Subject: Servo motor for our labelling machines

Hello,

We build labelling machines with up to twelve driven axes and need an AC servo motor for them, 30,000 a year, at a factory cost below 110 euros.

It must give at least 1.7 N·m continuously at 3,000 rpm and 5 N·m for short accelerations, and run up to 4,500 rpm. It is bolted to an aluminium machine plate in air of up to 40 °C, with no forced cooling. Labels creep past a print head, so it must turn evenly at a few rpm. At switch-on the drive must know the shaft's angle within 0.05°, without a move. Our axes have their own brakes.

These parts already exist:
- The plate has a Ø70 bore for an h7 spigot 3 mm high, and four M6 screws with ISO 7089 washers on Ø90, for an 80 mm square flange.
- Our couplings clamp a plain Ø14 h6 shaft, 30 mm long, with an M5 centre thread.
- On wet machines we add a seal carrier, held by three M3 screws on Ø50 around the shaft.
- The drive runs on 400 V. One hybrid cable with an M17 plug carries three phases, earth, a 5 V supply and BiSS data on two pairs. It must be able to leave to the rear or to either side.

The belt pulls with up to 250 N at the middle of the shaft end, or a coupling pushes or pulls along it with 80 N. Behind the flange face there is 165 mm, and above the shaft axis 80 mm, cable plug aside. The mass limit is 3.2 kg. Expect dust, oil mist and splashes: IP64 with the cable plugged in. Winding insulation must be class F. We want 20,000 hours without service.

Our own motor works will build it. Its moulds and dies can have two side slides at most, and it has few hands for joining wire ends.

Regards,
Head of machine design

**Design reasoning**

**What the labelling machine asks**

1.7 N·m at 3,000 rpm is 534 W. With 250 N at the middle of the shaft end and bearings centred 6.5 and 104 mm behind the flange face, the front bearing carries 250 × 119 / 97.5 = 305 N and the rear one 55 N. The shaft is stressed most at the step behind its Ø14 end: 250 × 15 / 269 = 14 MPa. The 5 N·m peak adds 9 MPa of shear. Tripled for the sharp corner, they make √(42² + 3 × 27²) = 63 MPa, against some 250 MPa that C45 endures. The shaft is not the problem. Heat, length and angle are.

| Question | Taken | Turned down |
|---|---|---|
| Torque | magnets on the rotor | Induction rotor: at about 5 kPa of shear, a Ø40 rotor needs 135 mm of core. With 84 mm for the ends, that is 219 mm against 165. |
| Even turning | two magnet rows, offset | Twisted slots: 15° at 22 mm radius is 5.8 mm over the core, so slot insulation could not be straight lengths. |
| Angle | open glass disc and sensor | Resolver: typically 0.17° of error. Packaged encoder: another set of bearings to pay for within 110 euros. |
| Body | housing and flange in one | Tube and front plate: another joint to seal, and corners to mill out for the M6 screws. |
| Coil ends | stamped links | Soldering and lacing 24 ends by hand. |

**Torque from a 60 mm core**

Twelve teeth and eight poles run at 200 Hz at 3,000 rpm. Each tooth has 280 turns of 0.3 mm wire, and four coils in parallel make a phase. I aim for 105 V induced per phase at 3,000 rpm. That needs 105 / (4.44 × 200 × 280) = 0.42 mWb per tooth, or 1.4 T in a 5 × 60 mm tooth. At 4,500 rpm it becomes 158 V, below the 231 V that a 400 V drive can give a phase.

At 1.95 A the torque is 3 × 105 × 1.95 / 314 = 1.96 N·m. A turn is about 164 mm long, so a hot phase has some 3.9 Ω and the copper loses 3 × 1.95² × 3.9 = 44 W. I estimate 65 W in all. The sides, 0.046 m² at 10 W/m²K and 60 K above the air, shed only about 28 W. The machine plate must take the rest, so the stator is shrunk directly into an aluminium housing with its flange cast on.

**Creeping past the print head**

This motor cogs every 15°. The magnets sit in two rows offset by 7.5°, so the rows largely cancel. The magnets thin from 2.95 mm to 1.05 mm at their edges, for a smoother field. Both rows use the same rotor core, one turned over.

**Holding the shaft and the optical gap**

The front bearing is fixed between a housing shoulder and a circlip. The rear one slides, so shaft and housing can grow by different amounts when hot. A wave spring pushes it forward with a nominal 90 N, to hold the shaft against its front bearing under the 80 N axial load. At 106 N/mm it loses 10 N when a housing at 100 °C outgrows the shaft by 0.09 mm, and tolerances take more, so a stronger spring must be chosen.

**Knowing the angle at switch-on**

Tracks of 256, 255 and 240 lines at 14.5 mm radius give the angle as a vernier does. The disc is centred to 0.005 mm while the shaft turns in its own bearings, which leaves 0.005 / 14.5 rad = 0.02°. Disc and sensor are 0.6 mm apart.

**Keeping 400 V off the castings**

From the end turns and links to the castings I keep 3 mm through air and 4 mm along surfaces. Slot liners stand 4 mm out of the core, and tee-shaped wedges part neighbouring phases. Three phase links and a star link lie in a stack with paper separators between them.

**Room for the M6 screws**

Behind the flange the housing's corners are cut back, leaving 6.3 mm from screw axis to wall for a washer of 6 mm radius. Two slides, one from each side, form all four recesses, which is the works' limit.

**Materials and processes at 30,000 a year**

| Pieces | Material | Process and what it asks |
|---|---|---|
| Housing, rear shield, rear cover | aluminium A380 | die-cast; draft, about 0.5 mm stock on machined faces |
| Stator core, rotor cores | electrical steel M270-35A | stamped from 0.35 mm sheet, fits ground |
| Liners, wedges | PEI | extruded; one constant section |
| End insulators, link carrier | PPS-GF40 | moulded; draft, no undercuts |
| Encoder plate | PBT-GF30 | moulded |
| Coils | copper | needle-wound through 2 mm slot mouths, varnished |
| Links | copper ETP | stamped |
| Separators; cover seals | aramid paper; FKM | cut on steel-rule dies |
| Shaft | steel C45 | turned, seats and shaft end ground |
| Balance rings | brass, which carries no flux | stamped |
| Rotor wrap | glass tape and resin | wound, cured |
| Encoder hub | steel 11SMnPb30 | turned |
| Code disc; board | glass; FR4 | cut and patterned; etched and populated |

**Bought parts**

Bearings 6904 and 6201, circlip, wave spring, sixteen NdFeB magnets, encoder LED, phase plugs, screws, washers, spacers, the connector's O-ring and the hot-surface sign. The angled M17 receptacle comes with its leads and turns 165° each way.

**Assembly order**

1. Line and wind the stator, add wedges, carrier and links, crimp the wire ends, weld on the phase leads and varnish.
2. Shrink the hot housing over it. Fit the front bearing and circlip.
3. Build, magnetise and balance the rotor, and press it in from the rear.
4. Fit spring and shield, then the receptacle, phase plugs and earth lead.
5. Fit the first seal, the encoder plate with its LED, and the hub. Centre and bond the disc, then align the board.
6. Add the second seal, spacers and cover, and stick the hot-surface sign on the housing.

**Check against the brief**

| Target | Verdict |
|---|---|
| 1.7 N·m continuous | 1.96 N·m by calculation; temperature to be tested on a plate |
| 5 N·m peak | about 5 A before saturation; to be tested |
| 4,500 rpm | to be tested; the induced voltage is 158 of 231 V |
| Even turning | to be tested |
| 0.05° at switch-on | centring takes 0.02°; total to be tested |
| 250 N or 80 N on the shaft | 250 N: met, 63 of 250 MPa in the shaft; 80 N: to be tested with a stronger spring, as the nominal preload of 90 N leaves little for tolerances and heat |
| Flange, shaft end, seal carrier, M17 plug | met: 80 mm flange, holes on Ø90, spigot Ø70 h7 × 3, shaft 30 mm with M5, three M3 on Ø50, M17 × 1; the shaft end is ground to h6, 13.989 to 14 mm |
| Cable to rear or sides | met: turns 165° from the rear, 90° needed |
| 165 mm behind flange, 80 mm above axis | met: 147.5 and 71.3 mm over the receptacle |
| 3.2 kg | estimated 2.75 kg; to be weighed |
| IP64 | to be tested |
| Class F | materials chosen for it; winding temperature to be tested |
| 20,000 h | grease estimated at 25,000 h; to be tested; front bearing, at 0.56 × 305 + 2 × 90 = 351 N and 3,000 rpm: (6,400 / 351)³ / 0.18 = 34,000 h, to be redone for the new spring |
| Two side slides | met; the housing uses both |
| Few hands for wire ends | served by links and crimped forks |
| 110 euros | not costed; served by the one-piece housing, the built-in encoder and one rotor core for both rows |

Weak spots, and what is still open:
- No shoulder stands in front of the front inner ring. A hammer blow on the shaft can overcome its press fit. The spring then goes solid after 0.3 mm, half the optical gap. Couplings must be drawn on by the centre thread. The buyer has yet to agree to that; otherwise the shaft needs a stop there.
- The cover seals are squeezed 27 % at the spacers, but I estimate only 16 % where the cover bows between its screws. If the IP64 test finds a leak there, the cover must be made stiffer.
- The case may reach 100 °C, which burns at a touch. So a hot-surface sign sits on top of the housing, clear of the plug, and the manual must call for a perforated guard wherever hands can reach the motor, which the buyer has still to be asked about; a guard costs some cooling, so the temperature test has to be run with one on.
- Under each wedge the path from wire to core is only about 2.6 mm long, which misses the 4 mm I keep to the castings and relies on varnish. Before release, varnished stators must hold 2 × 400 + 1,000 = 1,800 V from winding to core after damp heat and, as 2.6 mm of air alone can hold that, show a filled joint when cut open; if they don't, resin has to fill that joint, at the price of another curing step. The model has no such resin.
- Taking the encoder off means centring a new disc and aligning the board again.
- The sensor's and interpolator's data must be confirmed before boards are ordered.

design.py (build123d, millimetres) builds the pieces and their assembly, and ends with product, the parts list, where each made piece names the folder of its shop programs. Its other words: bodies: what moves as one, the first standing still; joins: how the copies of a body hold; joints: a tree, each at 0 in the pose drawn; after: joints that move first; holds_by: the pair that keeps a setting, or hand, or load; flexible: thin and springy; cables: drawn only; order: each copy with the way it comes from, and how far; show: about six seconds of the product at work; stands: false if it is held, hung or bolted down; mounted: what a wall, door or bench holds; along: threaded on before the wire is fixed; in_place: wound, tied or threaded where it sits; yearly: how many are made in a year; spec: the ratings, loads, sizes and flows of such a product; harnesses: wires and cables with their ends, holds and runs, cut to length; tolerances: datums, sizes and fits that matter, by piece. Part 1 of 2:

FILE: design.py
"""Permanent-magnet AC servo motor: 80 frame, 600 W, 12 teeth, 8 poles, absolute optical encoder, one swivelling connector."""
from math import cos, radians, sin, sqrt, tan

from build123d import *


# Body; the motor's pieces are built along their z, from the front rearward, with y up
FRAME, SIDE_R, STOCK = 80, 500, 0.5
AXIS_H = FRAME / 2
FLANGE_T, FLANGE_CORNER = 7, 34.7
SPIGOT_D, SPIGOT_H, BOLT_CIRCLE, BOLT_HOLE, BOLT_MOUTH = 70, 3, 90, 6.6, 8  # servo 80 flange
POCKET_IN, POCKET_OUT, POCKET_SPAN, POCKET_DEPTH, FRONT_HOLE_R = 21.5, 31, 100, 5, 25
HOUSING_L, RAMP_AT, RAMP_ANGLE = 104, 23, 35
SHIELD_L, EAR_T = 27, 8
SHIELD_DRAFT, COVER_DRAFT = 0.6, 1.5
PAD_W, PAD_L, PAD_H, PAD_AT = 45, 23, 41, 13
SEAL_T, SEAL_GAP = 1.5, 1.1
SPACER = (3.2, 5, 4.5)  # sets the squeeze of both cover seals
PLATE_T = SPACER[2] - 2 * SEAL_GAP
COVER_L, COVER_LUG, COVER_WALL = 8.5, 4, 2
SIGN_W, SIGN_T, SIGN_AT = 25, 0.2, 45  # hot-surface sign, on top of the housing
# A corner of each section: half width of the top, the points between, half height of the side
NECK = (22, [(25.4, 37.7), (25.9, 30.2), (30.2, 25.9), (38, 25.3)], 22)
WAIST, WAIST_END = (22, [(25.4, 37.7), (25.6, 29.1), (29.1, 25.6), (38, 25.3)], 22), 16  # room for ISO 7089 M6 washers
RIBBED = (22, [(25.4, 37.7), (25.8, 31.7), (28.5, 29), (38.2, 28.2)], 26.3)
REAR = (22, [(28, 36), (28.8, 26.6), (33.4, 20.1), (38.2, 19.4)], 15)
COVER_NOTCH = [(15, 40.3), (18.5, 38.8), (19.5, 30.5), (22, 28.5), (31, 25.6), (31, 40.3)]
COVER_ROOM = [(15.5, 36.5), (16.8, 28.5), (20.5, 25.8), (26.5, 24), (31.5, 17.2), (36.5, 15.5)]
HOUSING_FLUTES = [(28.4, 17.2, 6), (17.2, 30.2, 5)]  # x, y and radius of what cores out a corner
SHIELD_FLUTES = [(15.6, 32.3, 3.4), (22.8, 26, 2.6), (32, 12.3, 4.5)]
SHIELD_SCREWS = GridLocations(71, 49, 2, 2).local_locations
COVER_SCREWS = GridLocations(46.8, 66, 2, 2).local_locations
BOARD_SCREWS = GridLocations(60, 0, 2, 1).local_locations
BOLTS = PolarLocations(BOLT_CIRCLE / 2, 4, 45).local_locations
FRONT_HOLES = PolarLocations(FRONT_HOLE_R, 3, 90).local_locations
EARTH_AT, LUG_T, LOCK_WASHER = (-18, -19), 0.8, (3.2, 6, 0.4)
SHIELD_WASHER, BOARD_WASHER = (4.3, 7, 0.5), (3.2, 7, 0.5)
SIGNAL_TIE, POWER_TIE = PolarLocations(26, 2, 30, 240).local_locations  # bridges for cable ties
PITCH = {2: 0.4, 3: 0.5, 4: 0.7, 5: 0.8}
CLEAR = {2: 2.4, 3: 3.4, 4: 4.5}
FRONT_TAP, HOUSING_TAP, SHIELD_TAP, EARTH_TAP, PAD_TAP = (3, 5), (4, 10), (3, 9.5), (3, 6.2), (2, 4.5)  # thread, depth

# Bearings and their seats
FRONT_BEARING, FRONT_AT = (20, 37, 9), 2  # 6904, so far back that its circlip lies behind the shaft's shoulder
REAR_BEARING, REAR_AT = (12, 32, 10), 99  # 6201
CLIP_GROOVE_D, CLIP_GROOVE_W, CLIP_T = 39, 1.6, 1.5  # DIN 472-37
FRONT_WALL, LIP_D, LIP_END, FRONT_HUB_D, FRONT_HUB_CHAMFER, SEAT_PLAY = 5, 33, 13, 44, 1.5, 0.02
REGISTER_D, REGISTER_BORE, REGISTER_L = 75, 70.4, 3
WAVE_RIMS, WAVE_GAP, WAVE_T, WAVE_BITE, REAR_HOLE_D = (24.6, 31.4), 0.8, 0.5, 0.3, 20
WEB_T, REAR_HUB_D, REAR_HUB_OUT, REAR_HUB_END, ROOM_D, RECESS_D, RECESS_DEPTH = 3, 40, 6, 10, 69.4, 70, 2.2

# Shaft and rotor
SHAFT_D, SHAFT_OUT, SHAFT_TAP, CENTRE_D = 14, 30, (5, 12.5), 7  # DIN 332 centre thread
COLLAR_D, CORE_SEAT_D, STEP_D, STUB_D, SHAFT_END, STUB_TAP, STUB_CENTRE_D = 23, 19, 16, 8, 124, (3, 7.5), 4
BEARING_FIT, CORE_FIT, STATOR_FIT = 0.01, 0.03, 0.1  # interference
STACK_AT, STACK_L, MAGNET_L = 23, 60, 29.7
POLES, ROTOR_D, MAGNET_T, MAGNET_EDGE, MAGNET_SPAN, SKEW, WRAP_T, BOND = 8, 34, 3, 1.1, 42, 7.5, 0.3, 0.05
RIB_W, RIB_H, JIG_HOLE, JIG_R, BALANCE_RING = 0.8, 0.8, 2.5, 13.5, (19.1, 38, 3.04)

# Stator; end turns and links keep 3 through air and 4 along a surface from the frame
TEETH, STATOR_D, BORE_D, TOOTH_W, SLOT_IN, SLOT_OUT, SLOT_MOUTH = 12, 74, 42, 5, 22, 34, 2
LINER_T, LINER_R, LINER_LIP, LINER_OUT, WEDGE_OUT = 0.5, 0.2, 2.3, 4, 8.5
CAP_T, CAP_D, CAP_WALL, CAP_H, CAP_LIP_H, SADDLE_H = 2, 71, 1.2, 12, 9, 1.5
NEEDLE_GAP, LEAD_R, LEAD_SIDE, START_LEAD, FINISH_LEAD = 1, 31.5, 2.6, 2.5, 4.5
CARRIER_T, CARRIER_BORE, CARRIER_D, CARRIER_H, SPOKE_W, PEG_D = 1.2, 42.4, 57, 5, 3, 1.2
SPOKES = PolarLocations(LEAD_R, 9, 150, 270).local_locations
LINK_T, LINK_IN, LINK_OUT, TAB_W, SEPARATOR = 0.36, 49, 53, 2.8, (45, 60, 0.5)
FORK_W, FORK_L, FEED_ANGLE, PHASE_LUGS, STAR_LUGS = 2, 1.4, 120, (30, 210), (240, 300)
TURNS, WIRE_D, PHASE_VOLTS, PHASE_AMPS, RPM = 280, 0.3, 105, 1.95, 3000  # induced volts with the magnets at 100 C
TOOTH_STEP, LINER_L = 360 / TEETH, STACK_L + 2 * LINER_OUT

# Encoder
WELL_D, WELL_DEPTH, WELL_WALL, TRACK_R, WINDOW_R = 41, 5.5, 2, 14.5, 28
GLASS_T, SENSOR_H, OPTICAL_GAP, DISC_D, DISC_PLAY, HUB_PLAY = 1, 0.9, 0.6, 34, 0.05, 0.01
LED_D, LED_L, LED_RIM, LED_BACK = 4.7, 6, (5.4, 0.3), 8.5  # TO-46
HUB_D, HUB_GRIP, HUB_WEB, HUB_FLANGE_D, HUB_STEP, HUB_PILOT_D, HUB_COUNTERBORE = 13, 8, 4, 17, 2, 10, 6
BOARD_D, BOARD_H, BOARD_T, BOARD_HOLE = 69, 44, 1.6, 3.7  # the holes leave room to align the sensor

# Connector, upright from the pad
BASE_W, BASE_T, BASE_H, NECK_D, NOTCH_AT = 22, 2.5, 10.3, 20, 6.3
BASE_SCREWS = GridLocations(17.5, 17.5, 2, 2).local_locations
ELBOW_H, ELBOW_D, ELBOW_L, NOSE_R, RIDGE_W, RIDGE_H = 20, 19.6, 16.5, 11, 8.4, 10.3
BARREL_D, BARREL_END, THREAD_L = 17, 30.5, 9  # M17 x 1
SWIVEL_D, SWING, BASE_RING, WIRE_HOLE, WIRE_HOLE_DEPTH, OUTLET_X = 14, 165, (18, 1), 17, 9, 3
INSERT_D, INSERT_AT, INSERT_L, CHAMBER_DEPTH = 14, 15, 13, 10

# Places along the axis, from the flange face
STACK_END = STACK_AT + STACK_L
LINKS_AT = STACK_END + CAP_H
LINK_STEP = LINK_T + SEPARATOR[2]
SHIELD_END = HOUSING_L + SHIELD_L
PLATE_AT = SHIELD_END + SEAL_GAP
BOARD_AT = PLATE_AT + PLATE_T
COVER_AT = BOARD_AT + SEAL_GAP
DISC_AT = BOARD_AT - SENSOR_H - OPTICAL_GAP - GLASS_T
COLLAR_END = STACK_AT - BALANCE_RING[2]
FRONT_END = FRONT_AT + FRONT_BEARING[2]
REAR_END = REAR_AT + REAR_BEARING[2]
SEAT_FLOOR = REAR_END + WAVE_GAP - HOUSING_L
HUB_FACE = DISC_AT - SHAFT_END

# Turned contours, as (radius, z)
SPIGOT = [(SPIGOT_D / 2 - 0.6, -SPIGOT_H), (SPIGOT_D / 2, 0.6 - SPIGOT_H), (SPIGOT_D / 2, 0)]
FRONT_SEAT_R = (FRONT_BEARING[1] + SEAT_PLAY) / 2
FRONT_SEAT = [(FRONT_SEAT_R + 0.6, -SPIGOT_H), (FRONT_SEAT_R, 0.6 - SPIGOT_H), (FRONT_SEAT_R, FRONT_END), (LIP_D / 2, FRONT_END), (LIP_D / 2, LIP_END + 1)]
STATOR_SEAT = [(REGISTER_D / 2 + 0.3, HOUSING_L), (REGISTER_D / 2, HOUSING_L - 0.5), (REGISTER_D / 2, STACK_END + 2),
               (STATOR_D / 2, STACK_END), (STATOR_D / 2, STACK_AT)]
REGISTER = [(REGISTER_D / 2 - 0.4, -REGISTER_L), (REGISTER_D / 2 - 0.02, 0.4 - REGISTER_L), (REGISTER_D / 2 - 0.02, 0)]
REAR_SEAT = [(REAR_BEARING[1] / 2 + 0.5, -REAR_HUB_OUT), (REAR_BEARING[1] / 2, 0.5 - REAR_HUB_OUT), (REAR_BEARING[1] / 2, SEAT_FLOOR)]
SHAFT_STEPS = [(SHAFT_D, -SHAFT_OUT, 0), (FRONT_BEARING[0] + BEARING_FIT, 0, FRONT_END), (COLLAR_D, FRONT_END, COLLAR_END),
               (CORE_SEAT_D + CORE_FIT, COLLAR_END, STACK_END + 4), (STEP_D, STACK_END + 4, REAR_AT),
               (REAR_BEARING[0] + BEARING_FIT, REAR_AT, REAR_END + 1), (STUB_D - HUB_PLAY, REAR_END + 1, SHAFT_END)]  # diameter, from, to
SHAFT_CHAMFER = 0.5
UP = (Align.CENTER, Align.CENTER, Align.MIN)


def polar(r, angle):
    return r * cos(radians(angle)), r * sin(radians(angle))


def section(top, between, side):
    """The body's outline: four slightly crowned sides, joined by four like corners."""
    crown = lambda t: AXIS_H - SIDE_R + sqrt(SIDE_R**2 - t**2)
    with BuildSketch() as outline:
        with BuildLine():
            for s in (1, -1):
                ThreePointArc((-top, s * crown(top)), (0, s * AXIS_H), (top, s * crown(top)))
                ThreePointArc((s * crown(side), -side), (s * AXIS_H, 0), (s * crown(side), side))
                for t in (1, -1):
                    Polyline([(s * x, t * y) for x, y in [(top, crown(top)), *between, (crown(side), side)]])
        make_face()
        if between:
            fillet([v for v in outline.vertices() if abs(v.X) > top + 1 and abs(v.Y) > side + 1], 1.5)
    return outline.sketch


def sector(inner, outer, span, corner=0):
    """Part of a ring, centred on +x."""
    with BuildSketch() as shape:
        Circle(outer)
        Circle(inner, mode=Mode.SUBTRACT)
        Polygon((0, 0), polar(2 * outer, -span / 2), polar(2 * outer, span / 2), align=None, mode=Mode.INTERSECT)
        if corner:
            fillet(shape.vertices(), corner)
    return shape.sketch


def turned(contour):
    """The solid between a contour and the z axis."""
    with BuildPart() as solid:
        with BuildSketch(Plane.XZ):
            Polygon((0, contour[0][1]), *contour, (0, contour[-1][1]), align=None)
        revolve(axis=Axis.Z)
    return solid.part


def drafted(d, start, end, draft):
    """A round boss or core, d across at start, that narrows toward end."""
    return turned([(d / 2, start), (d / 2 - abs(end - start) * tan(radians(draft)), end)])


def tapered(outline, start, end, angle):
    """An outline drawn from z = start to end, narrowing by its draft."""
    way = Plane((0, 0, start), z_dir=(0, 0, end - start))
    with BuildPart() as solid:
        with BuildSketch(Plane.XY.offset(start)):
            add(outline)
        extrude(amount=abs(end - start), dir=way.z_dir)
        draft(solid.faces().filter_by(Axis.Z, reverse=True), way, angle)
    return solid.part


def fluted(d, flutes, bosses=()):
    """A round room with flutes toward the body's corners, and with bosses on its wall."""
    with BuildSketch() as room:
        Circle(d / 2)
        for x, y, r in flutes:
            with GridLocations(2 * x, 2 * y, 2, 2):
                Circle(r)
        for at in bosses:
            SlotCenterPoint(at.position * 1.5, at.position, 6.6, mode=Mode.SUBTRACT)
        fillet([v for v in room.vertices() if abs(Vector(v).length - d / 2) < 0.001 and abs(v.Y) > 1], 0.8)
    return room.sketch


def edges_at(part, z):
    return part.edges().filter_by_position(Axis.Z, z - 0.01, z + 0.01)


def tapped(d, depth, mouth=0):
    """A blind tapped hole from z = 0 down, with its countersink and drill point."""
    core, drilled, top = (d - PITCH[d]) / 2, depth + 3 * PITCH[d], (mouth or d + 0.3) / 2
    with BuildPart() as hole:
        with BuildSketch(Plane.XZ):
            Polygon((0, 0), (top, 0), (d / 2, d / 2 - top), (d / 2, -depth), (core, -depth), (core, -drilled),
                    (0, -drilled - core / tan(radians(70))), align=None)
        revolve(axis=Axis.Z)
    return hole.part


def make_ring(inner, outer, length):
    with BuildPart() as ring:
        with BuildSketch():
            Circle(outer / 2)
            Circle(inner / 2, mode=Mode.SUBTRACT)
        extrude(amount=length)
    return ring.part


def housing_casting():
    with BuildPart() as casting:
        with BuildSketch(Plane.XY.offset(-STOCK)):
            add(section(FLANGE_CORNER, [], FLANGE_CORNER))
        extrude(amount=FLANGE_T + 2)
        chamfer(casting.edges().group_by(Axis.Z)[0], STOCK + 0.5)
        with BuildSketch(Plane.XY.offset(RAMP_AT - 1)):
            add(section(*RIBBED))
        extrude(amount=HOUSING_L + STOCK - RAMP_AT + 1)
        with BuildSketch(Plane.YZ):  # room for the mounting screws, between the flange's drafted back and the ribs' ramps
            Polygon((0, FLANGE_T + 0.4), (FRAME, FLANGE_T - 0.4), (FRAME, RAMP_AT + FRAME * tan(radians(RAMP_ANGLE))), (0, RAMP_AT), align=None)
            mirror(about=Plane.YZ)
        extrude(amount=FRAME, both=True, mode=Mode.SUBTRACT)
        for start, corner in ((FLANGE_T - 1, WAIST), (WAIST_END, NECK)):
            with BuildSketch(Plane.XY.offset(start)):
                add(section(*corner))
            extrude(amount=HOUSING_L / 2)
        add(drafted(SPIGOT_D + 2 * STOCK, 0, -SPIGOT_H - STOCK, 2))
        with BuildSketch(Plane.XY.offset(-SPIGOT_H - STOCK)):
            with PolarLocations(0, 3, 30):
                add(sector(POCKET_IN, POCKET_OUT, POCKET_SPAN, 3))
        extrude(amount=POCKET_DEPTH + STOCK, taper=4, mode=Mode.SUBTRACT)
        fillet(edges_at(casting, POCKET_DEPTH - SPIGOT_H), 0.8)
        add(tapered(fluted(STATOR_D - 0.05, HOUSING_FLUTES), HOUSING_L + STOCK, FRONT_WALL, 0.55), mode=Mode.SUBTRACT)
        add(drafted(FRONT_HUB_D, FRONT_WALL, LIP_END, 5))
        chamfer(edges_at(casting, LIP_END), FRONT_HUB_CHAMFER)
        fillet(edges_at(casting, FRONT_WALL), 1)
        add(drafted(FRONT_BEARING[1] - STOCK, -SPIGOT_H - STOCK, FRONT_END - STOCK, 2), mode=Mode.SUBTRACT)
        add(drafted(LIP_D - STOCK, FRONT_END - STOCK, LIP_END, 4), mode=Mode.SUBTRACT)
    return casting.part


def make_housing():
    with BuildPart() as housing:
        add(housing_casting())
        add(turned([*SPIGOT, (FRAME, 0), (FRAME, HOUSING_L)]), mode=Mode.INTERSECT)
        add([turned(FRONT_SEAT), turned(STATOR_SEAT)], mode=Mode.SUBTRACT)
        with Locations((0, 0, FRONT_AT - CLIP_GROOVE_W)):
            Cylinder(CLIP_GROOVE_D / 2, CLIP_GROOVE_W, align=UP, mode=Mode.SUBTRACT)
        with Locations([at * Rot(180, 0, 0) for at in BOLTS]):
            CounterSinkHole(BOLT_HOLE / 2, BOLT_MOUTH / 2, FLANGE_T + 1, 90)
        with Locations([Pos(0, 0, -SPIGOT_H) * at * Rot(180, 0, 0) for at in FRONT_HOLES]):
            add(tapped(*FRONT_TAP), mode=Mode.SUBTRACT)
        with Locations([Pos(0, 0, HOUSING_L) * at for at in SHIELD_SCREWS]):
            add(tapped(*HOUSING_TAP), mode=Mode.SUBTRACT)
    return housing.part


def shield_room():
    return tapered(fluted(ROOM_D, SHIELD_FLUTES, BOARD_SCREWS), SHIELD_L + STOCK, WEB_T, 1.2)


def shield_casting():
    front, rim, back = -REAR_HUB_OUT - STOCK, -REGISTER_L - STOCK, SHIELD_L + STOCK
    with BuildPart() as casting:
        add([tapered(section(*RIBBED), EAR_T, -STOCK, SHIELD_DRAFT), tapered(section(*REAR), EAR_T, back, SHIELD_DRAFT)])
        with BuildSketch(Plane.XZ.offset(3 - PAD_H)):
            with Locations((0, PAD_AT)):
                RectangleRounded(PAD_W, PAD_L, 1.5)
        extrude(amount=-3 - STOCK)
        with BuildSketch(Plane.YZ):  # draft on the pad's stock
            Polygon((PAD_H + 0.2, 0), (PAD_H + STOCK, EAR_T), (PAD_H + 0.2, SHIELD_L), (FRAME, EAR_T), align=None)
        extrude(amount=FRAME, both=True, mode=Mode.SUBTRACT)
        add(drafted(REGISTER_D + 2 * STOCK, 0, rim, 1.5))
        add([drafted(REGISTER_BORE, rim, 0, 3), shield_room()], mode=Mode.SUBTRACT)
        add([drafted(REAR_HUB_D, 0, front, 3), drafted(REAR_HUB_D, WEB_T, REAR_HUB_END, 3)])
        fillet(edges_at(casting, 0) + edges_at(casting, WEB_T), 1)
        with Locations(EARTH_AT):
            add(drafted(8.5, WEB_T, REAR_HUB_END, 3))
        add([drafted(REAR_BEARING[1] - STOCK, front, SEAT_FLOOR - STOCK, 2), drafted(REAR_HOLE_D, 0, REAR_HUB_END, 3)], mode=Mode.SUBTRACT)
        with BuildSketch():  # window for the phase leads and slots for the ties
            add(sector(23, 32, 76, 3), rotation=90)
            with Locations(SIGNAL_TIE, POWER_TIE), GridLocations(6, 0, 2, 1):
                RectangleRounded(2.6, 4.5, 0.8)
        extrude(amount=WEB_T, taper=4, mode=Mode.SUBTRACT)
    return casting.part


def make_rear_shield():
    pad = Pos(0, PAD_H, PAD_AT) * Rot(-90, 0, 0)
    with BuildPart() as shield:
        add(shield_casting())
        add(turned([(REAR_HUB_D / 2, -REAR_HUB_OUT), (REAR_HUB_D / 2, -REGISTER_L), *REGISTER, (FRAME, 0), (FRAME, SHIELD_L)]), mode=Mode.INTERSECT)
        split(bisect_by=Plane(pad), keep=Keep.BOTTOM)
        add([turned(REAR_SEAT), drafted(RECESS_D, SHIELD_L, SHIELD_L - RECESS_DEPTH, 0)], mode=Mode.SUBTRACT)
        with Locations(SHIELD_SCREWS):
            Hole(CLEAR[4] / 2)
        with Locations([Pos(0, 0, SHIELD_L) * at for at in COVER_SCREWS] + [Pos(0, 0, SHIELD_L - RECESS_DEPTH) * at for at in BOARD_SCREWS]):
            add(tapped(*SHIELD_TAP), mode=Mode.SUBTRACT)
        with Locations((*EARTH_AT, REAR_HUB_END)):
            add(tapped(*EARTH_TAP), mode=Mode.SUBTRACT)
        with Locations(pad):
            Hole(WIRE_HOLE / 2, WIRE_HOLE_DEPTH)
            with Locations(BASE_SCREWS):
                add(tapped(*PAD_TAP), mode=Mode.SUBTRACT)
    return shield.part


def cover_room():
    with BuildSketch() as room:
        half = [(x, -y) for x, y in COVER_ROOM] + COVER_ROOM[::-1]
        Polygon(*half, *[(-x, -y) for x, y in half], align=None)
        fillet(room.vertices(), 2)
    return tapered(room.sketch, -STOCK, COVER_L - COVER_WALL, 3.5)


def cover_casting():
    with BuildSketch() as notch:  # room for a screw's head
        Polygon(*COVER_NOTCH, align=None)
        fillet(notch.vertices().filter_by_position(Axis.X, 18, 23), 2)
    notches = [tapered(notch.sketch, COVER_L, COVER_LUG, 2)]
    for plane in (Plane.YZ, Plane.XZ):
        notches += [n.mirror(plane) for n in notches]
    with BuildPart() as casting:
        add(tapered(section(*REAR), -STOCK, COVER_L, COVER_DRAFT))
        add([*notches, cover_room()], mode=Mode.SUBTRACT)
        fillet(edges_at(casting, COVER_L - COVER_WALL), 1)
    return casting.part


def make_rear_cover():
    with BuildPart() as cover:
        add(cover_casting())
        split(bisect_by=Plane.XY)
        with Locations(COVER_SCREWS):
            Hole(CLEAR[3] / 2)
    return cover.part


def joint_face():
    """The shield's rear face, which the seals and the encoder plate share."""
    with BuildSketch() as face:
        add(section(*REAR))
        offset(amount=-0.1, kind=Kind.INTERSECTION)
        with Locations(COVER_SCREWS):
            Circle(SPACER[1] / 2 + 0.2, mode=Mode.SUBTRACT)
    return face.sketch


def make_cover_seal():
    with BuildPart() as seal:
        with BuildSketch():
            add(joint_face())
            Circle(RECESS_D / 2 + 0.3, mode=Mode.SUBTRACT)
        extrude(amount=SEAL_T)
    return seal.part


def make_encoder_plate():
    """Its rim shows between shield and cover."""
    floor = PLATE_T - WELL_DEPTH
    with BuildPart() as plate:
        extrude(joint_face(), PLATE_T)
        add(drafted(RECESS_D - 0.1, 0, -2.6, 1))
        add(drafted(RECESS_D - 3.6, -2.6, 0, 1), mode=Mode.SUBTRACT)
        add(drafted(WELL_D + 2 * WELL_WALL, 0, floor - WELL_WALL, 2))
        with Locations((0, -TRACK_R)):
            add(drafted(8.4, floor, -LED_BACK, 1))
            add(drafted(LED_D + 0.15, -LED_BACK, floor, 0.5), mode=Mode.SUBTRACT)
        add(drafted(WELL_D, PLATE_T, floor, 2), mode=Mode.SUBTRACT)
        Hole(HUB_D / 2 + 0.5)
        with Locations(BOARD_SCREWS):
            add(drafted(7.6, 0, -SEAL_GAP - RECESS_DEPTH, 1))
            Hole(CLEAR[3] / 2)
        with BuildSketch():
            add(sector(WINDOW_R - 4, WINDOW_R + 4, 76, 2.5), rotation=-90)
        extrude(amount=PLATE_T, mode=Mode.SUBTRACT)
    return plate.part


def make_shaft():
    with BuildPart() as shaft:
        for d, start, end in SHAFT_STEPS:
            with Locations((0, 0, start)):
                Cylinder(d / 2, end - start, align=UP)
        chamfer([level.sort_by(SortBy.RADIUS)[-1] for level in shaft.edges().filter_by(GeomType.CIRCLE).group_by(Axis.Z)
                 if not FRONT_END - 1 < level[0].center().Z < STACK_AT + 1], SHAFT_CHAMFER)
        with Locations(Pos(0, 0, -SHAFT_OUT) * Rot(180, 0, 0)):
            add(tapped(*SHAFT_TAP, CENTRE_D), mode=Mode.SUBTRACT)
        with Locations((0, 0, SHAFT_END)):
            add(tapped(*STUB_TAP, STUB_CENTRE_D), mode=Mode.SUBTRACT)
    return shaft.part


def make_rotor_core():
    """One of two packs, with ribs between the magnets; turned over, with the jig holes in line, the second gives the skew"""
    with BuildPart() as core:
        with BuildSketch():
            Circle(ROTOR_D / 2)
            with PolarLocations(ROTOR_D / 2, POLES, 180 / POLES):
                Rectangle(2 * RIB_H, RIB_W)
            Circle(CORE_SEAT_D / 2, mode=Mode.SUBTRACT)
            with PolarLocations(JIG_R, 2, SKEW / 2):
                Circle(JIG_HOLE / 2, mode=Mode.SUBTRACT)
        extrude(amount=STACK_L / 2)
    return core.part


def make_balance_ring():
    """It stops the magnets' ends, and is drilled where the balancing machine asks"""
    return make_ring(*BALANCE_RING)


def make_magnet():
    """A loaf with thin edges, for a nearly sinusoidal field"""
    seat, edge, half = ROTOR_D / 2 + BOND, ROTOR_D / 2 + MAGNET_EDGE, MAGNET_SPAN / 2
    with BuildPart() as magnet:
        with BuildSketch():
            with BuildLine():
                inner = ThreePointArc(polar(seat, -half), (seat, 0), polar(seat, half))
                outer = ThreePointArc(polar(edge, -half), (ROTOR_D / 2 + MAGNET_T, 0), polar(edge, half))
                Line(inner @ 0, outer @ 0)
                Line(inner @ 1, outer @ 1)
            make_face()
        extrude(amount=MAGNET_L, dir=(0, 0, 1))
    return magnet.part


def make_rotor_wrap():
    return make_ring(ROTOR_D + 2 * MAGNET_T, ROTOR_D + 2 * (MAGNET_T + WRAP_T), STACK_L)


def slot_side(inset=0):
    """Corners of half a slot that is centred on +x: under the tooth's tip, then along its flank into the yoke."""
    flank, tip = TOOTH_W / 2 + inset, SLOT_IN + inset
    corners = [(tip, TOOTH_W / 2 + LINER_LIP), (tip, flank), (STATOR_D / 2, flank)]
    return [tuple(Vector(p).rotate(Axis.Z, -TOOTH_STEP / 2))[:2] for p in corners]


def slot(inset=0):
    side = slot_side(inset)
    with BuildSketch() as shape:
        Polygon(*side, *[(x, -y) for x, y in side[::-1]], align=None)
        Circle(SLOT_OUT - inset, mode=Mode.INTERSECT)
        fillet([v for v in shape.vertices() if abs(v.Y) > SLOT_MOUTH], LINER_R + LINER_T - inset)
    return shape.sketch


def lamination(bore, outside):
    with BuildSketch() as sheet:
        Circle(outside / 2)
        Circle(bore / 2, mode=Mode.SUBTRACT)
        with PolarLocations(0, TEETH):
            add(slot(), mode=Mode.SUBTRACT)
        with PolarLocations(SLOT_IN, TEETH):
            Rectangle(6, SLOT_MOUTH, mode=Mode.SUBTRACT)
    return sheet.sketch


def make_stator_core():
    """Its round back is ground, so that the shrink fit stays tight in the hot housing"""
    with BuildPart() as core:
        with BuildSketch():
            add(lamination(BORE_D, STATOR_D + STATOR_FIT))
        extrude(amount=STACK_L)
    return core.part


def make_slot_liner():
    with BuildPart() as liner:
        with BuildSketch():
            add(slot())
            add(slot(LINER_T), mode=Mode.SUBTRACT)
            ends = [slot_side()[0], slot_side(LINER_T)[0]]
            Polygon(*ends, *[(x, -y) for x, y in ends[::-1]], align=None, mode=Mode.SUBTRACT)
        extrude(amount=LINER_L)
    return liner.part


def make_slot_wedge():
    """A tee: its head shuts the slot's mouth over both lips of the liner, its stem parts the two phases"""
    inner, outer, flank = SLOT_IN + LINER_T, SLOT_IN + 2 * LINER_T, TOOTH_W / 2 + LINER_T + LINER_R
    slope = tan(radians(TOOTH_STEP / 2))
    with BuildPart() as wedge:
        with BuildSketch():
            Polygon((inner, flank), (outer, flank), (outer, outer * slope), (inner, inner * slope), align=None, rotation=-TOOTH_STEP / 2)
            mirror(about=Plane.XZ)
            with Locations((outer + LINER_T, 0)):
                Rectangle(SLOT_OUT - outer - 2 * LINER_T - 0.1, LINER_T, align=(Align.MIN, Align.CENTER))
        extrude(amount=STACK_L + 2 * WEDGE_OUT)
    return wedge.part


def saddle_cores():
    """The hollows under the end insulator's saddles."""
    with BuildPart() as cores:
        with BuildSketch():
            with PolarLocations((SLOT_IN + SLOT_OUT) / 2, TEETH, TOOTH_STEP / 2):
                RectangleRounded(SLOT_OUT - SLOT_IN - 1, TOOTH_W - 2.6, 0.6)
        extrude(amount=LINER_OUT, taper=1.5)
    return cores.part


def make_end_insulator():
    """Twelve tooth caps on one ring: a saddle under each coil and a lip that keeps it from the bore and the wedges"""
    with BuildPart() as tooth:
        with BuildSketch(Plane.YZ.offset(SLOT_IN - 0.5)) as saddle:
            with Locations((0, CAP_T)):
                Trapezoid(TOOTH_W, LINER_OUT + SADDLE_H - CAP_T, 89, align=(Align.CENTER, Align.MIN))
            fillet(saddle.vertices().group_by(Axis.Y)[-1], SADDLE_H - 0.1)
        extrude(amount=CAP_D / 2 - SLOT_IN)
        with BuildSketch(Plane.XY.offset(CAP_T)):
            with Locations((BORE_D / 2 - BOND, 0)):
                Rectangle(1, 8.5, align=(Align.MIN, Align.CENTER))
                Rectangle(1 + 2 * LINER_T, TOOTH_W - 1, align=(Align.MIN, Align.CENTER))
        extrude(amount=CAP_LIP_H - CAP_T, taper=0.6)
    with BuildPart() as cap:
        add(drafted(CAP_D, 0, CAP_H, 1))
        add(drafted(CAP_D - 2 * CAP_WALL, CAP_H, 0, 1), mode=Mode.SUBTRACT)
        extrude(lamination(BORE_D - 0.2, CAP_D - CAP_WALL), CAP_T)
        with PolarLocations(0, TEETH, TOOTH_STEP / 2):
            add(tooth.part)
        add(saddle_cores(), mode=Mode.SUBTRACT)
        with Locations((0, 0, CAP_H)), PolarLocations(CAP_D / 2, TEETH):  # notches for the carrier's spokes
            Box(4 * CAP_WALL, SPOKE_W + 0.2, 2 * CARRIER_T, mode=Mode.SUBTRACT)
    return cap.part


def make_coil():
    """The room that the turns fill round a tooth along +x, and the wire's two ends"""
    wide, long, outer = TOOTH_W + 2 * LINER_T, LINER_L + 2 * SADDLE_H, SLOT_OUT - LINER_T
    with BuildPart() as coil:
        for r in (SLOT_IN + 2 * LINER_T + BOND, outer):
            build = r * tan(radians(TOOTH_STEP / 2)) - (NEEDLE_GAP + wide) / 2
            with BuildSketch(Plane.YZ.offset(r)):
                RectangleRounded(wide + 2 * build, long + 2 * build, SADDLE_H + build)
        loft(ruled=True)
        Cylinder(outer - BOND, 2 * STACK_L, rotation=(0, 0, 180), mode=Mode.INTERSECT)
        with BuildSketch(Plane.YZ):
            RectangleRounded(wide, long, SADDLE_H)
        extrude(amount=SLOT_OUT, mode=Mode.SUBTRACT)
        for side, end in ((LEAD_SIDE, START_LEAD), (-LEAD_SIDE, FINISH_LEAD)):
            with Locations((LEAD_R, side)):
                add(drafted(WIRE_D, long / 2 + 1, STACK_L / 2 + CAP_H + end, 0))
    return coil.part


def make_link_carrier():
    """A seat for the links, on spokes that key into the end insulator; a peg on each spoke clocks a link"""
    inner, t = CARRIER_BORE / 2, CARRIER_T
    with BuildPart() as carrier:
        with BuildSketch(Plane.XZ):
            Polygon((inner, 0), (CARRIER_D / 2, 0), (CARRIER_D / 2, t), (inner + t, t), (inner + t - 0.1, CARRIER_H), (inner + 0.1, CARRIER_H), align=None)
        revolve(axis=Axis.Z)
        with Locations(SPOKES):
            Box(CAP_D - 2 * LEAD_R - 0.4, SPOKE_W, t, align=UP)
            add(drafted(PEG_D, t, CARRIER_H, 0.6))
    return carrier.part


def make_link(coils, side, lugs, feeds=()):
    """A flat ring with an open fork for one end of each of its coils, lugs for two pegs, and on a phase a tab for the lead"""
    forks = [at * Pos(0, side) for at in PolarLocations(LEAD_R, coils, TOOTH_STEP / 2).local_locations]
    arm = LEAD_R + FORK_L - LINK_IN / 2
    with BuildPart() as link:
        with BuildSketch() as flat:
            Circle(LINK_OUT / 2)
            for places, width in ((forks, FORK_W), ([Rot(0, 0, a) * Pos(LEAD_R, 0) for a in (*lugs, *feeds)], TAB_W)):
                with Locations(places), Locations((FORK_L - arm / 2, 0)):
                    RectangleRounded(arm, width, 0.25)
            fillet([v for v in flat.vertices() if abs(Vector(v).length - LINK_OUT / 2) < 0.01 and abs(v.Y) > 0.01], 0.5)
            Circle(LINK_IN / 2, mode=Mode.SUBTRACT)
            with Locations([polar(LEAD_R, a) for a in lugs]):
                Circle(PEG_D / 2 + 0.1, mode=Mode.SUBTRACT)
            with Locations(forks):
                SlotCenterPoint((FORK_L, 0), (0, 0), WIRE_D, mode=Mode.SUBTRACT)
                Polygon((FORK_L - 0.8, 0), (FORK_L + 0.2, -0.6), (FORK_L + 0.2, 0.6), align=None, mode=Mode.SUBTRACT)
        extrude(amount=LINK_T)
    return link.part


def make_phase_link():
    return make_link(TEETH // 3, LEAD_SIDE, PHASE_LUGS, feeds=(FEED_ANGLE,))


def make_star_link():
    return make_link(TEETH, -LEAD_SIDE, STAR_LUGS)


def make_separator():
    return make_ring(*SEPARATOR)


HUB_CONTOUR = [(HUB_D / 2 - 0.3, -HUB_GRIP), (HUB_D / 2, 0.3 - HUB_GRIP), (HUB_D / 2, HUB_FACE - HUB_STEP), (HUB_FLANGE_D / 2, HUB_FACE - HUB_STEP),
               (HUB_FLANGE_D / 2, HUB_FACE), (HUB_PILOT_D / 2 - DISC_PLAY, HUB_FACE), (HUB_PILOT_D / 2 - DISC_PLAY, HUB_FACE + GLASS_T - 0.2),
               (HUB_PILOT_D / 2 - DISC_PLAY - 0.2, HUB_FACE + GLASS_T)]


def make_encoder_hub():
    with BuildPart() as hub:
        add(turned(HUB_CONTOUR))
        add(drafted(STUB_D, -HUB_GRIP, 0, 0), mode=Mode.SUBTRACT)
        with Locations((0, 0, HUB_FACE + GLASS_T)):
            CounterBoreHole(CLEAR[3] / 2, HUB_COUNTERBORE / 2, HUB_FACE + GLASS_T - HUB_WEB)
    return hub.part


def make_code_disc():
    """Its three chrome tracks face the sensor: 256, 255 and 240 lines, whose phases give the angle as a vernier does"""
    return make_ring(HUB_PILOT_D, DISC_D, GLASS_T)


def make_encoder_board():
    with BuildPart() as board:
        with BuildSketch():
            Circle(BOARD_D / 2)
            Rectangle(BOARD_D + 1, BOARD_H, mode=Mode.INTERSECT)
            with Locations(BOARD_SCREWS):
                Circle(BOARD_HOLE / 2, mode=Mode.SUBTRACT)
        extrude(amount=BOARD_T)
    return board.part


def make_connector_base():
    rim = BASE_H - 0.8
    with BuildPart() as base:
        add(turned([(12.8, BASE_T), (11, rim), (10.5, rim), (10.4, BASE_H)]))
        with BuildSketch(Plane.XY.offset(BASE_H)):  # room for the screw heads
            with GridLocations(2 * NOTCH_AT + 10, 2 * NOTCH_AT + 10, 2, 2):
                Rectangle(10, 10)
        extrude(amount=BASE_T - BASE_H, taper=1.5, mode=Mode.SUBTRACT)
        add([drafted(NECK_D, BASE_H, BASE_T, -1), drafted(2 * BASE_W, 0, BASE_T, 0)])
        with BuildSketch():
            RectangleRounded(BASE_W, BASE_W, 2.2)
        extrude(amount=BASE_H, taper=1, mode=Mode.INTERSECT)
        add(drafted(SWIVEL_D + 0.06, BASE_H, BASE_T, 0), mode=Mode.SUBTRACT)
        with BuildSketch(Plane.XZ):  # O-ring groove
            with Locations((sum(BASE_RING) / 2, 0)):
                Trapezoid(1.45, 0.75 * BASE_RING[1], 85, align=(Align.CENTER, Align.MIN))
        revolve(axis=Axis.Z, mode=Mode.SUBTRACT)
        with Locations(BASE_SCREWS):
            Hole(CLEAR[2] / 2)
    return base.part


BARREL = Plane((0, 0, ELBOW_H), x_dir=(-1, 0, 0), z_dir=(0, 1, 0))


def make_connector_elbow():
    """The turning half of the bought receptacle."""
    with BuildPart() as elbow:
        with BuildSketch(BARREL.offset(ELBOW_L)) as body:
            Circle(ELBOW_D / 2)
            with Locations((0, RIDGE_H)):
                Trapezoid(RIDGE_W + 8 * tan(radians(25)), 4, 65, align=(Align.CENTER, Align.MAX))
            fillet(body.vertices().group_by(Axis.Y)[-2], 3)
        extrude(amount=-ELBOW_L - NECK_D)
        with BuildSketch():  # the rounded nose, seen from above
            SlotCenterPoint((0, ELBOW_L), (0, NOSE_R - NECK_D / 2 - 0.1), 2 * NOSE_R)
        extrude(amount=2 * ELBOW_H, mode=Mode.INTERSECT)
        split(bisect_by=Plane.XY.offset(BASE_H))  # the shoulder that rides on the base
        add([drafted(NECK_D, BASE_H, ELBOW_H, 4), drafted(SWIVEL_D, BASE_H, BASE_T + 0.2, 0)])
        with Locations(BARREL):
            add(turned([(BARREL_D / 2, ELBOW_L), (BARREL_D / 2, BARREL_END - 0.5), (BARREL_D / 2 - 0.5, BARREL_END)]))
            add(drafted(INSERT_D, INSERT_AT, BARREL_END, 0), mode=Mode.SUBTRACT)
    return elbow.part


def make_connector_insert():
    """The receptacle's face: a chamber for each of the phase, earth and supply pins, and a screened cell for the data pins"""
    power, supply = PolarLocations(4.6, 4, -15, -200), GridLocations(9.6, 0, 2, 1)
    with BuildPart() as insert:
        Cylinder(INSERT_D / 2, INSERT_L, align=UP)
        with BuildSketch(Plane.XY.offset(INSERT_L)):
            with Locations(power.local_locations):
                Circle(1.4)
                Circle(0.5, mode=Mode.SUBTRACT)
            with Locations((0, 2.6)):
                RectangleRounded(5.4, 5.4, 1.5)
                with GridLocations(2, 2, 2, 2):
                    Circle(0.3, mode=Mode.SUBTRACT)
                with Locations(supply.local_locations):
                    Circle(0.9)
                    Circle(0.3, mode=Mode.SUBTRACT)
        extrude(amount=-CHAMBER_DEPTH, mode=Mode.SUBTRACT)
    return insert.part


def make_inner_ring(bore, outside, width):
    with BuildPart() as ring:
        add(make_ring(bore, bore + 0.32 * (outside - bore), width))
        chamfer(ring.edges().filter_by(GeomType.CIRCLE), 0.3)
        with Locations((0, 0, width / 2)):
            Torus((bore + outside) / 4, 0.14 * (outside - bore) + 0.01, mode=Mode.SUBTRACT)
    return ring.part


def make_outer_ring(bore, outside, width):
    """One solid with its row of balls and both seals"""
    with BuildPart() as ring:
        add(make_ring(bore + 0.32 * (outside - bore) + 0.4, outside, width))
        chamfer(ring.edges().filter_by(GeomType.CIRCLE), 0.3)
        with Locations((0, 0, width / 2)):
            Torus((bore + outside) / 4, 0.14 * (outside - bore))
    return ring.part


def make_circlip():
    with BuildPart() as clip:
        with BuildSketch():
            Circle(CLIP_GROOVE_D / 2)
            with Locations((0, -1.2)):
                Circle(16.7, mode=Mode.SUBTRACT)
            add(sector(10, 21, 20), rotation=-90, mode=Mode.SUBTRACT)
            with PolarLocations(0, 2, -110, 80):
                add(sector(14.3, 19, 20))
                with Locations((16.4, 0)):
                    Circle(1.25, mode=Mode.SUBTRACT)
        extrude(amount=CLIP_T)
    return clip.part


def make_wave_spring():
    """Three waves preload both bearings; pressed flat, they stop the rotor after half the optical gap."""
    rise = (WAVE_GAP + WAVE_BITE - WAVE_T) / 2
    rims = [Edge.make_spline([Vector(*polar(d / 2, a), rise * cos(radians(3 * a))) for a in range(0, 360, 15)], periodic=True) for d in WAVE_RIMS]
    return Solid.extrude(Face.make_surface_from_curves(*rims), (0, 0, WAVE_T))


def make_o_ring(bore, cord):
    with BuildPart() as ring:
        Torus((bore + cord) / 2, cord / 2)
    return ring.part


def make_screw(d, length):
    head, key = {2: (3.8, 1.5), 3: (5.5, 2.5), 4: (7, 3)}[d]  # ISO 4762
    with BuildPart() as screw:
        add(turned([(0.4 * d, -length), (d / 2, 0.1 * d - length), (d / 2, 0), (head / 2, 0), (head / 2, 0.9 * d), (head / 2 - 0.1 * d, d)]))
        with BuildSketch(Plane.XY.offset(d)):
            RegularPolygon(key / 2, 6, major_radius=False)
        extrude(amount=-0.55 * d, mode=Mode.SUBTRACT)
    return screw.part


def make_led():
    with BuildPart() as led:
        Cylinder(LED_D / 2, LED_L, align=UP)
        fillet(led.edges().sort_by(Axis.Z)[-1], 1.5)
        Cylinder(LED_RIM[0] / 2, LED_RIM[1], align=UP)
        with Locations((-1.27, 0, -4), (1.27, 0, -4)):
            Box(0.5, 0.5, 4, align=UP)
    return led.part


def make_hot_sign():
    """A bought label that follows the housing's crown, its point toward the machine plate"""
    seat = SIDE_R + BOND / 2
    with BuildPart() as sign:
        with BuildSketch(Plane.XZ):
            RegularPolygon(SIGN_W / sqrt(3), 3, rotation=-90)
        extrude(amount=-AXIS_H - 1)
        with Locations((0, AXIS_H - SIDE_R, 0)):
            Cylinder(seat + SIGN_T, 2 * SIGN_W, mode=Mode.INTERSECT)
            Cylinder(seat, 2 * SIGN_W, mode=Mode.SUBTRACT)
    return sign.part


def on_axis(y, turn=0):
    """The place of a piece on the motor's axis, y behind the flange face."""
    return Plane((0, y, AXIS_H), x_dir=(-1, 0, 0), z_dir=(0, 1, 0)).location * Rot(0, 0, turn)

ON_PAD = Pos(0, HOUSING_L + PAD_AT, AXIS_H + PAD_H)
IN_BARREL = ON_PAD * BARREL.offset(INSERT_AT).location
EARTH_BOSS = on_axis(HOUSING_L + REAR_HUB_END) * Pos(*EARTH_AT)
LED_PLACE = on_axis(PLATE_AT - LED_BACK - LED_RIM[1]) * Pos(0, -TRACK_R)
LINK_PLACES = [on_axis(LINKS_AT + k * LINK_STEP, (k - 2) * TOOTH_STEP) for k in range(3)]
MAGNET_PLACES = [on_axis(STACK_AT + row * (STACK_L - MAGNET_L), k * 360 / POLES + row * SKEW) for row in range(2) for k in range(POLES)]

if __name__ == "__main__":
    liner, wedge, coil, cap, magnet = make_slot_liner(), make_slot_wedge(), make_coil(), make_end_insulator(), make_magnet()
    phase_link, separator, seal, pack = make_phase_link(), make_separator(), make_cover_seal(), make_rotor_core()
    assembly = Compound(children=[
        on_axis(0) * make_housing(),  # Housing-1
        on_axis(STACK_AT) * make_stator_core(),  # Stator core-1
        *[on_axis(STACK_AT - LINER_OUT, k * TOOTH_STEP) * liner for k in range(TEETH)],  # Slot liner
        *[on_axis(STACK_AT - WEDGE_OUT, k * TOOTH_STEP) * wedge for k in range(TEETH)],  # Slot wedge
        on_axis(STACK_AT) * Rot(180, 0, 0) * cap,  # End insulator-1
        on_axis(STACK_END) * cap,  # End insulator-2
        *[on_axis(STACK_AT + STACK_L / 2, (k + 0.5) * TOOTH_STEP) * coil for k in range(TEETH)],  # Coil
        on_axis(LINKS_AT - CARRIER_T) * make_link_carrier(),  # Link carrier-1
        *[at * phase_link for at in LINK_PLACES],  # Phase link
        *[at * Pos(0, 0, LINK_T) * separator for at in LINK_PLACES],  # Separator
        on_axis(LINKS_AT + 3 * LINK_STEP) * make_star_link(),  # Star link-1
        on_axis(0) * make_shaft(),  # Shaft-1
        on_axis(STACK_AT) * pack,  # Rotor core-1
        on_axis(STACK_END, SKEW) * Rot(180, 0, 0) * pack,  # Rotor core-2
        *[on_axis(y) * make_balance_ring() for y in (COLLAR_END, STACK_END)],  # Balance ring
        *[at * magnet for at in MAGNET_PLACES],  # Magnet
        on_axis(STACK_AT) * make_rotor_wrap(),  # Rotor wrap-1
        on_axis(FRONT_AT) * make_inner_ring(*FRONT_BEARING),  # Front bearing inner-1
        on_axis(FRONT_AT) * make_outer_ring(*FRONT_BEARING),  # Front bearing outer-1
        on_axis(FRONT_AT - CLIP_T) * make_circlip(),  # Circlip-1
        on_axis(REAR_AT) * make_inner_ring(*REAR_BEARING),  # Rear bearing inner-1
        on_axis(REAR_AT) * make_outer_ring(*REAR_BEARING),  # Rear bearing outer-1
        on_axis(REAR_END + (WAVE_GAP - WAVE_T) / 2) * make_wave_spring(),  # Wave spring-1
        on_axis(HOUSING_L) * make_rear_shield(),  # Rear shield-1
        *[on_axis(HOUSING_L + EAR_T) * at * make_ring(*SHIELD_WASHER) for at in SHIELD_SCREWS],  # Shield lock washer
        *[on_axis(HOUSING_L + EAR_T + SHIELD_WASHER[2]) * at * make_screw(4, 16) for at in SHIELD_SCREWS],  # Shield screw
        EARTH_BOSS * Pos(0, 0, LUG_T) * make_ring(*LOCK_WASHER),  # Earth lock washer-1
        EARTH_BOSS * Pos(0, 0, LUG_T + LOCK_WASHER[2]) * make_screw(3, 6),  # Earth screw-1
        *[on_axis(y - (SEAL_GAP + SEAL_T) / 2) * seal for y in (PLATE_AT, COVER_AT)],  # Cover seal
        on_axis(PLATE_AT) * make_encoder_plate(),  # Encoder plate-1
        LED_PLACE * make_led(),  # LED-1
        on_axis(SHAFT_END) * make_encoder_hub(),  # Encoder hub-1
        on_axis(DISC_AT) * make_code_disc(),  # Code disc-1
        on_axis(SHAFT_END + HUB_WEB) * make_screw(3, 10),  # Hub screw-1
        on_axis(BOARD_AT) * make_encoder_board(),  # Encoder board-1
        *[on_axis(BOARD_AT + BOARD_T) * at * make_ring(*BOARD_WASHER) for at in BOARD_SCREWS],  # Board washer
        *[on_axis(BOARD_AT + BOARD_T + BOARD_WASHER[2]) * at * make_screw(3, 16) for at in BOARD_SCREWS],  # Board screw
        *[on_axis(SHIELD_END) * at * make_ring(*SPACER) for at in COVER_SCREWS],  # Spacer
        on_axis(COVER_AT) * make_rear_cover(),  # Rear cover-1
        *[on_axis(COVER_AT + COVER_LUG) * at * make_screw(3, 16) for at in COVER_SCREWS],  # Cover screw
        ON_PAD * make_connector_base(),  # Connector base-1
        ON_PAD * Pos(0, 0, 0.375 * BASE_RING[1]) * make_o_ring(*BASE_RING),  # Base O-ring-1
        *[ON_PAD * Pos(0, 0, BASE_T) * at * make_screw(2, 6) for at in BASE_SCREWS],  # Base screw
        ON_PAD * make_connector_elbow(),  # Connector elbow-1
        IN_BARREL * make_connector_insert(),  # Connector insert-1
        on_axis(SIGN_AT) * make_hot_sign(),  # Hot sign-1
    ])


def copies(name, count):
    return [f"{name}-{k + 1}" for k in range(count)]


def made(name, material, finish, **more):
    return {name: {"folder": name.lower().replace(" ", "_"), "material": material, "finish": finish, **more}}


def put(names, way, travel):
    return {"put": [names] if isinstance(names, str) else names, "from": way, "travel": travel}


def spot(place, x=0, y=0, z=0):
    return [round(v, 2) for v in (place * Pos(x, y, z)).position]


def heading(axis):
    return [round(v, 3) for v in axis.direction]


def outlet(side):
    """Where a bundle of the receptacle's own leads leaves its base."""
    return {"on": "Connector base-1", "by": "lead", "at": spot(ON_PAD, side * OUTLET_X), "out": BELOW, "row": AFT, "pitch": 1.3}


def in_shield(r, angle, z):
    """A point on a lead's way: its radius, its angle from the top, and its depth behind the shield's joint face."""
    return spot(on_axis(HOUSING_L + z, angle), 0, r)


def tie(bridge, bundle):
    """A heat-stabilised cable tie round a bridge in the shield's web."""
    place = on_axis(HOUSING_L + WEB_T + bundle / 2) * bridge
    return {"tie": "Rear shield-1", "at": spot(place), "along": heading(place.y_axis)}


def phase_plug(out, mate):
    """Half of the keyed 600 V plug pair at which stator and receptacle part; it passes the shield's window and the wire hole."""
    return {"on": "Rear shield-1", "by": "Micro-Fit 1x3", "at": in_shield(24, 80, 15), "out": out, "row": [1, 0, 0], "mates": mate, "after": "Base screw-4"}


FORE, AFT, ABOVE, BELOW = [0, -1, 0], [0, 1, 0], [0, 0, 1], [0, 0, -1]
PHASES = {"U": "brown", "V": "black", "W": "grey"}
COILS, LINERS, WEDGES, MAGNETS = copies("Coil", TEETH), copies("Slot liner", TEETH), copies("Slot wedge", TEETH), copies("Magnet", 2 * POLES)
SIGNALS = {"+5V": "red", "GND": "blue", "MA": "white", "NMA": "brown", "SLO": "green", "NSLO": "yellow", "SCREEN": "black"}
LOCKED = {"Shaft-1": ["Hub screw-1"], "Rear shield-1": copies("Cover screw", 4) + copies("Board screw", 2) + copies("Base screw", 4)}
RECEPTACLE = "rotatable angled M17 hybrid receptacle with leads, 3 + PE 630 V, 2 + 4 screened contacts, IP67, 125 C, 330 deg, turning torque 2 Nm"

product = {
    "name": "AC servo motor",
    "yearly": 30000,
    "pieces": {
        **made("Housing", "aluminium A380", "aluminium"),
        **made("Rear shield", "aluminium A380", "aluminium"),
        **made("Rear cover", "aluminium A380", "aluminium"),
        **made("Cover seal", "rubber FKM", "light grey rubber"),
        **made("Encoder plate", "PBT-GF30 V0", "#b4b6b9 plastic"),
        **made("Stator core", "electrical steel M270-35A", "steel"),
        **made("Slot liner", "PEI", "#e8dfc0 plastic"),
        **made("Slot wedge", "PEI", "#e8dfc0 plastic"),
        **made("End insulator", "PPS-GF40", "black plastic"),
        **made("Coil", "copper winding", "copper"),
        **made("Link carrier", "PPS-GF40", "black plastic"),
        **made("Phase link", "copper ETP", "copper"),
        **made("Star link", "copper ETP", "copper"),
        **made("Separator", "aramid paper", "#e8dfc0 plastic"),
        **made("Shaft", "steel C45", "steel"),
        **made("Rotor core", "electrical steel M270-35A", "steel"),
        **made("Balance ring", "brass C260", "brass"),
        **made("Rotor wrap", "insulation winding", "#c9b877 plastic"),  # resin-bonded glass tape
        **made("Encoder hub", "free-cutting steel 11SMnPb30", "blackened steel"),  # it expands nearly as the glass does
        **made("Code disc", "soda-lime glass", "clear"),
        **made("Encoder board", "FR4", "green"),
        "Connector base": {"bought": RECEPTACLE, "material": "zinc", "finish": "#858585 nickel", "grams": 14},
        "Connector elbow": {"bought": RECEPTACLE, "material": "zinc", "finish": "#858585 nickel", "grams": 40,
                            "threads": [{"male": True, "d": BARREL_D, "pitch": 1, "from": [0, BARREL_END, ELBOW_H], "to": [0, BARREL_END - THREAD_L, ELBOW_H]}]},
        "Connector insert": {"bought": RECEPTACLE, "material": "PBT-GF30 V0", "finish": "black plastic", "grams": 4},
        "Magnet": {"bought": f"sintered NdFeB segment magnet N45UH, 13x3x{MAGNET_L}, nickel plated", "material": "magnet NdFeB", "finish": "nickel", "grams": 7},
        "Front bearing inner": {"bought": "ball bearing 6904-2RS C3 20x37x9, polyurea grease", "material": "bearing steel 100Cr6", "finish": "steel", "grams": 11},
        "Front bearing outer": {"bought": "ball bearing 6904-2RS C3 20x37x9, polyurea grease", "material": "bearing steel 100Cr6", "finish": "steel", "grams": 26},
        "Rear bearing inner": {"bought": "ball bearing 6201-2RZ C3 12x32x10, polyurea grease", "material": "bearing steel 100Cr6", "finish": "steel", "grams": 10},
        "Rear bearing outer": {"bought": "ball bearing 6201-2RZ C3 12x32x10, polyurea grease", "material": "bearing steel 100Cr6", "finish": "steel", "grams": 27},
        "Circlip": {"bought": "internal circlip DIN 472 37x1.5", "material": "spring steel", "finish": "blackened steel", "grams": 4, "flexible": True},
        "Wave spring": {"bought": "bearing preload wave spring 24.6x31.4x0.5 for a 32 seat, free height 1.65, 90 N at 0.8", "material": "spring steel",
                        "finish": "blackened steel", "grams": 1.2, "flexible": True},
        "Spacer": {"bought": "spacer sleeve 3.2x5x4.5", "material": "stainless steel 303", "finish": "steel", "grams": 0.4},
        "Base O-ring": {"bought": "ORING 18x1"},
        "LED": {"bought": "infrared encoder LED with collimating lens, TO-46, 850 nm, 125 C", "material": "glass", "finish": "nickel", "grams": 0.3},
        "Shield lock washer": {"bought": "serrated safety lock washer S4 4.3x7x0.5", "material": "spring steel", "finish": "zinc steel", "grams": 0.09},
        "Shield screw": {"bought": "ISO4762 M4x16", "finish": "zinc steel"},
        "Cover screw": {"bought": "ISO4762 M3x16", "finish": "zinc steel"},
        "Board washer": {"bought": "ISO7089 M3"},
        "Board screw": {"bought": "ISO4762 M3x16"},
        "Hub screw": {"bought": "ISO4762 M3x10"},
        "Earth lock washer": {"bought": "serrated lock washer DIN 6798 A3.2", "material": "spring steel", "finish": "zinc steel", "grams": 0.06},
        "Earth screw": {"bought": "ISO4762 M3x6"},
        "Base screw": {"bought": "ISO4762 M2x6", "finish": "zinc steel"},
        "Hot sign": {"bought": f"hot-surface warning label ISO 7010 W017, {SIGN_W} mm triangle, self-adhesive PEI film, oil-proof, 150 C", "material": "PEI",
                     "finish": "#f9c800 plastic", "grams": 0.07},
    },
    "bodies": {
        "frame": ["Housing-1"],
        "rotor": ["Shaft-1", *copies("Rotor core", 2), *copies("Balance ring", 2), *MAGNETS, "Rotor wrap-1",
                  "Front bearing inner-1", "Rear bearing inner-1", "Encoder hub-1", "Code disc-1", "Hub screw-1"],
        "elbow": ["Connector elbow-1", "Connector insert-1"],
    },
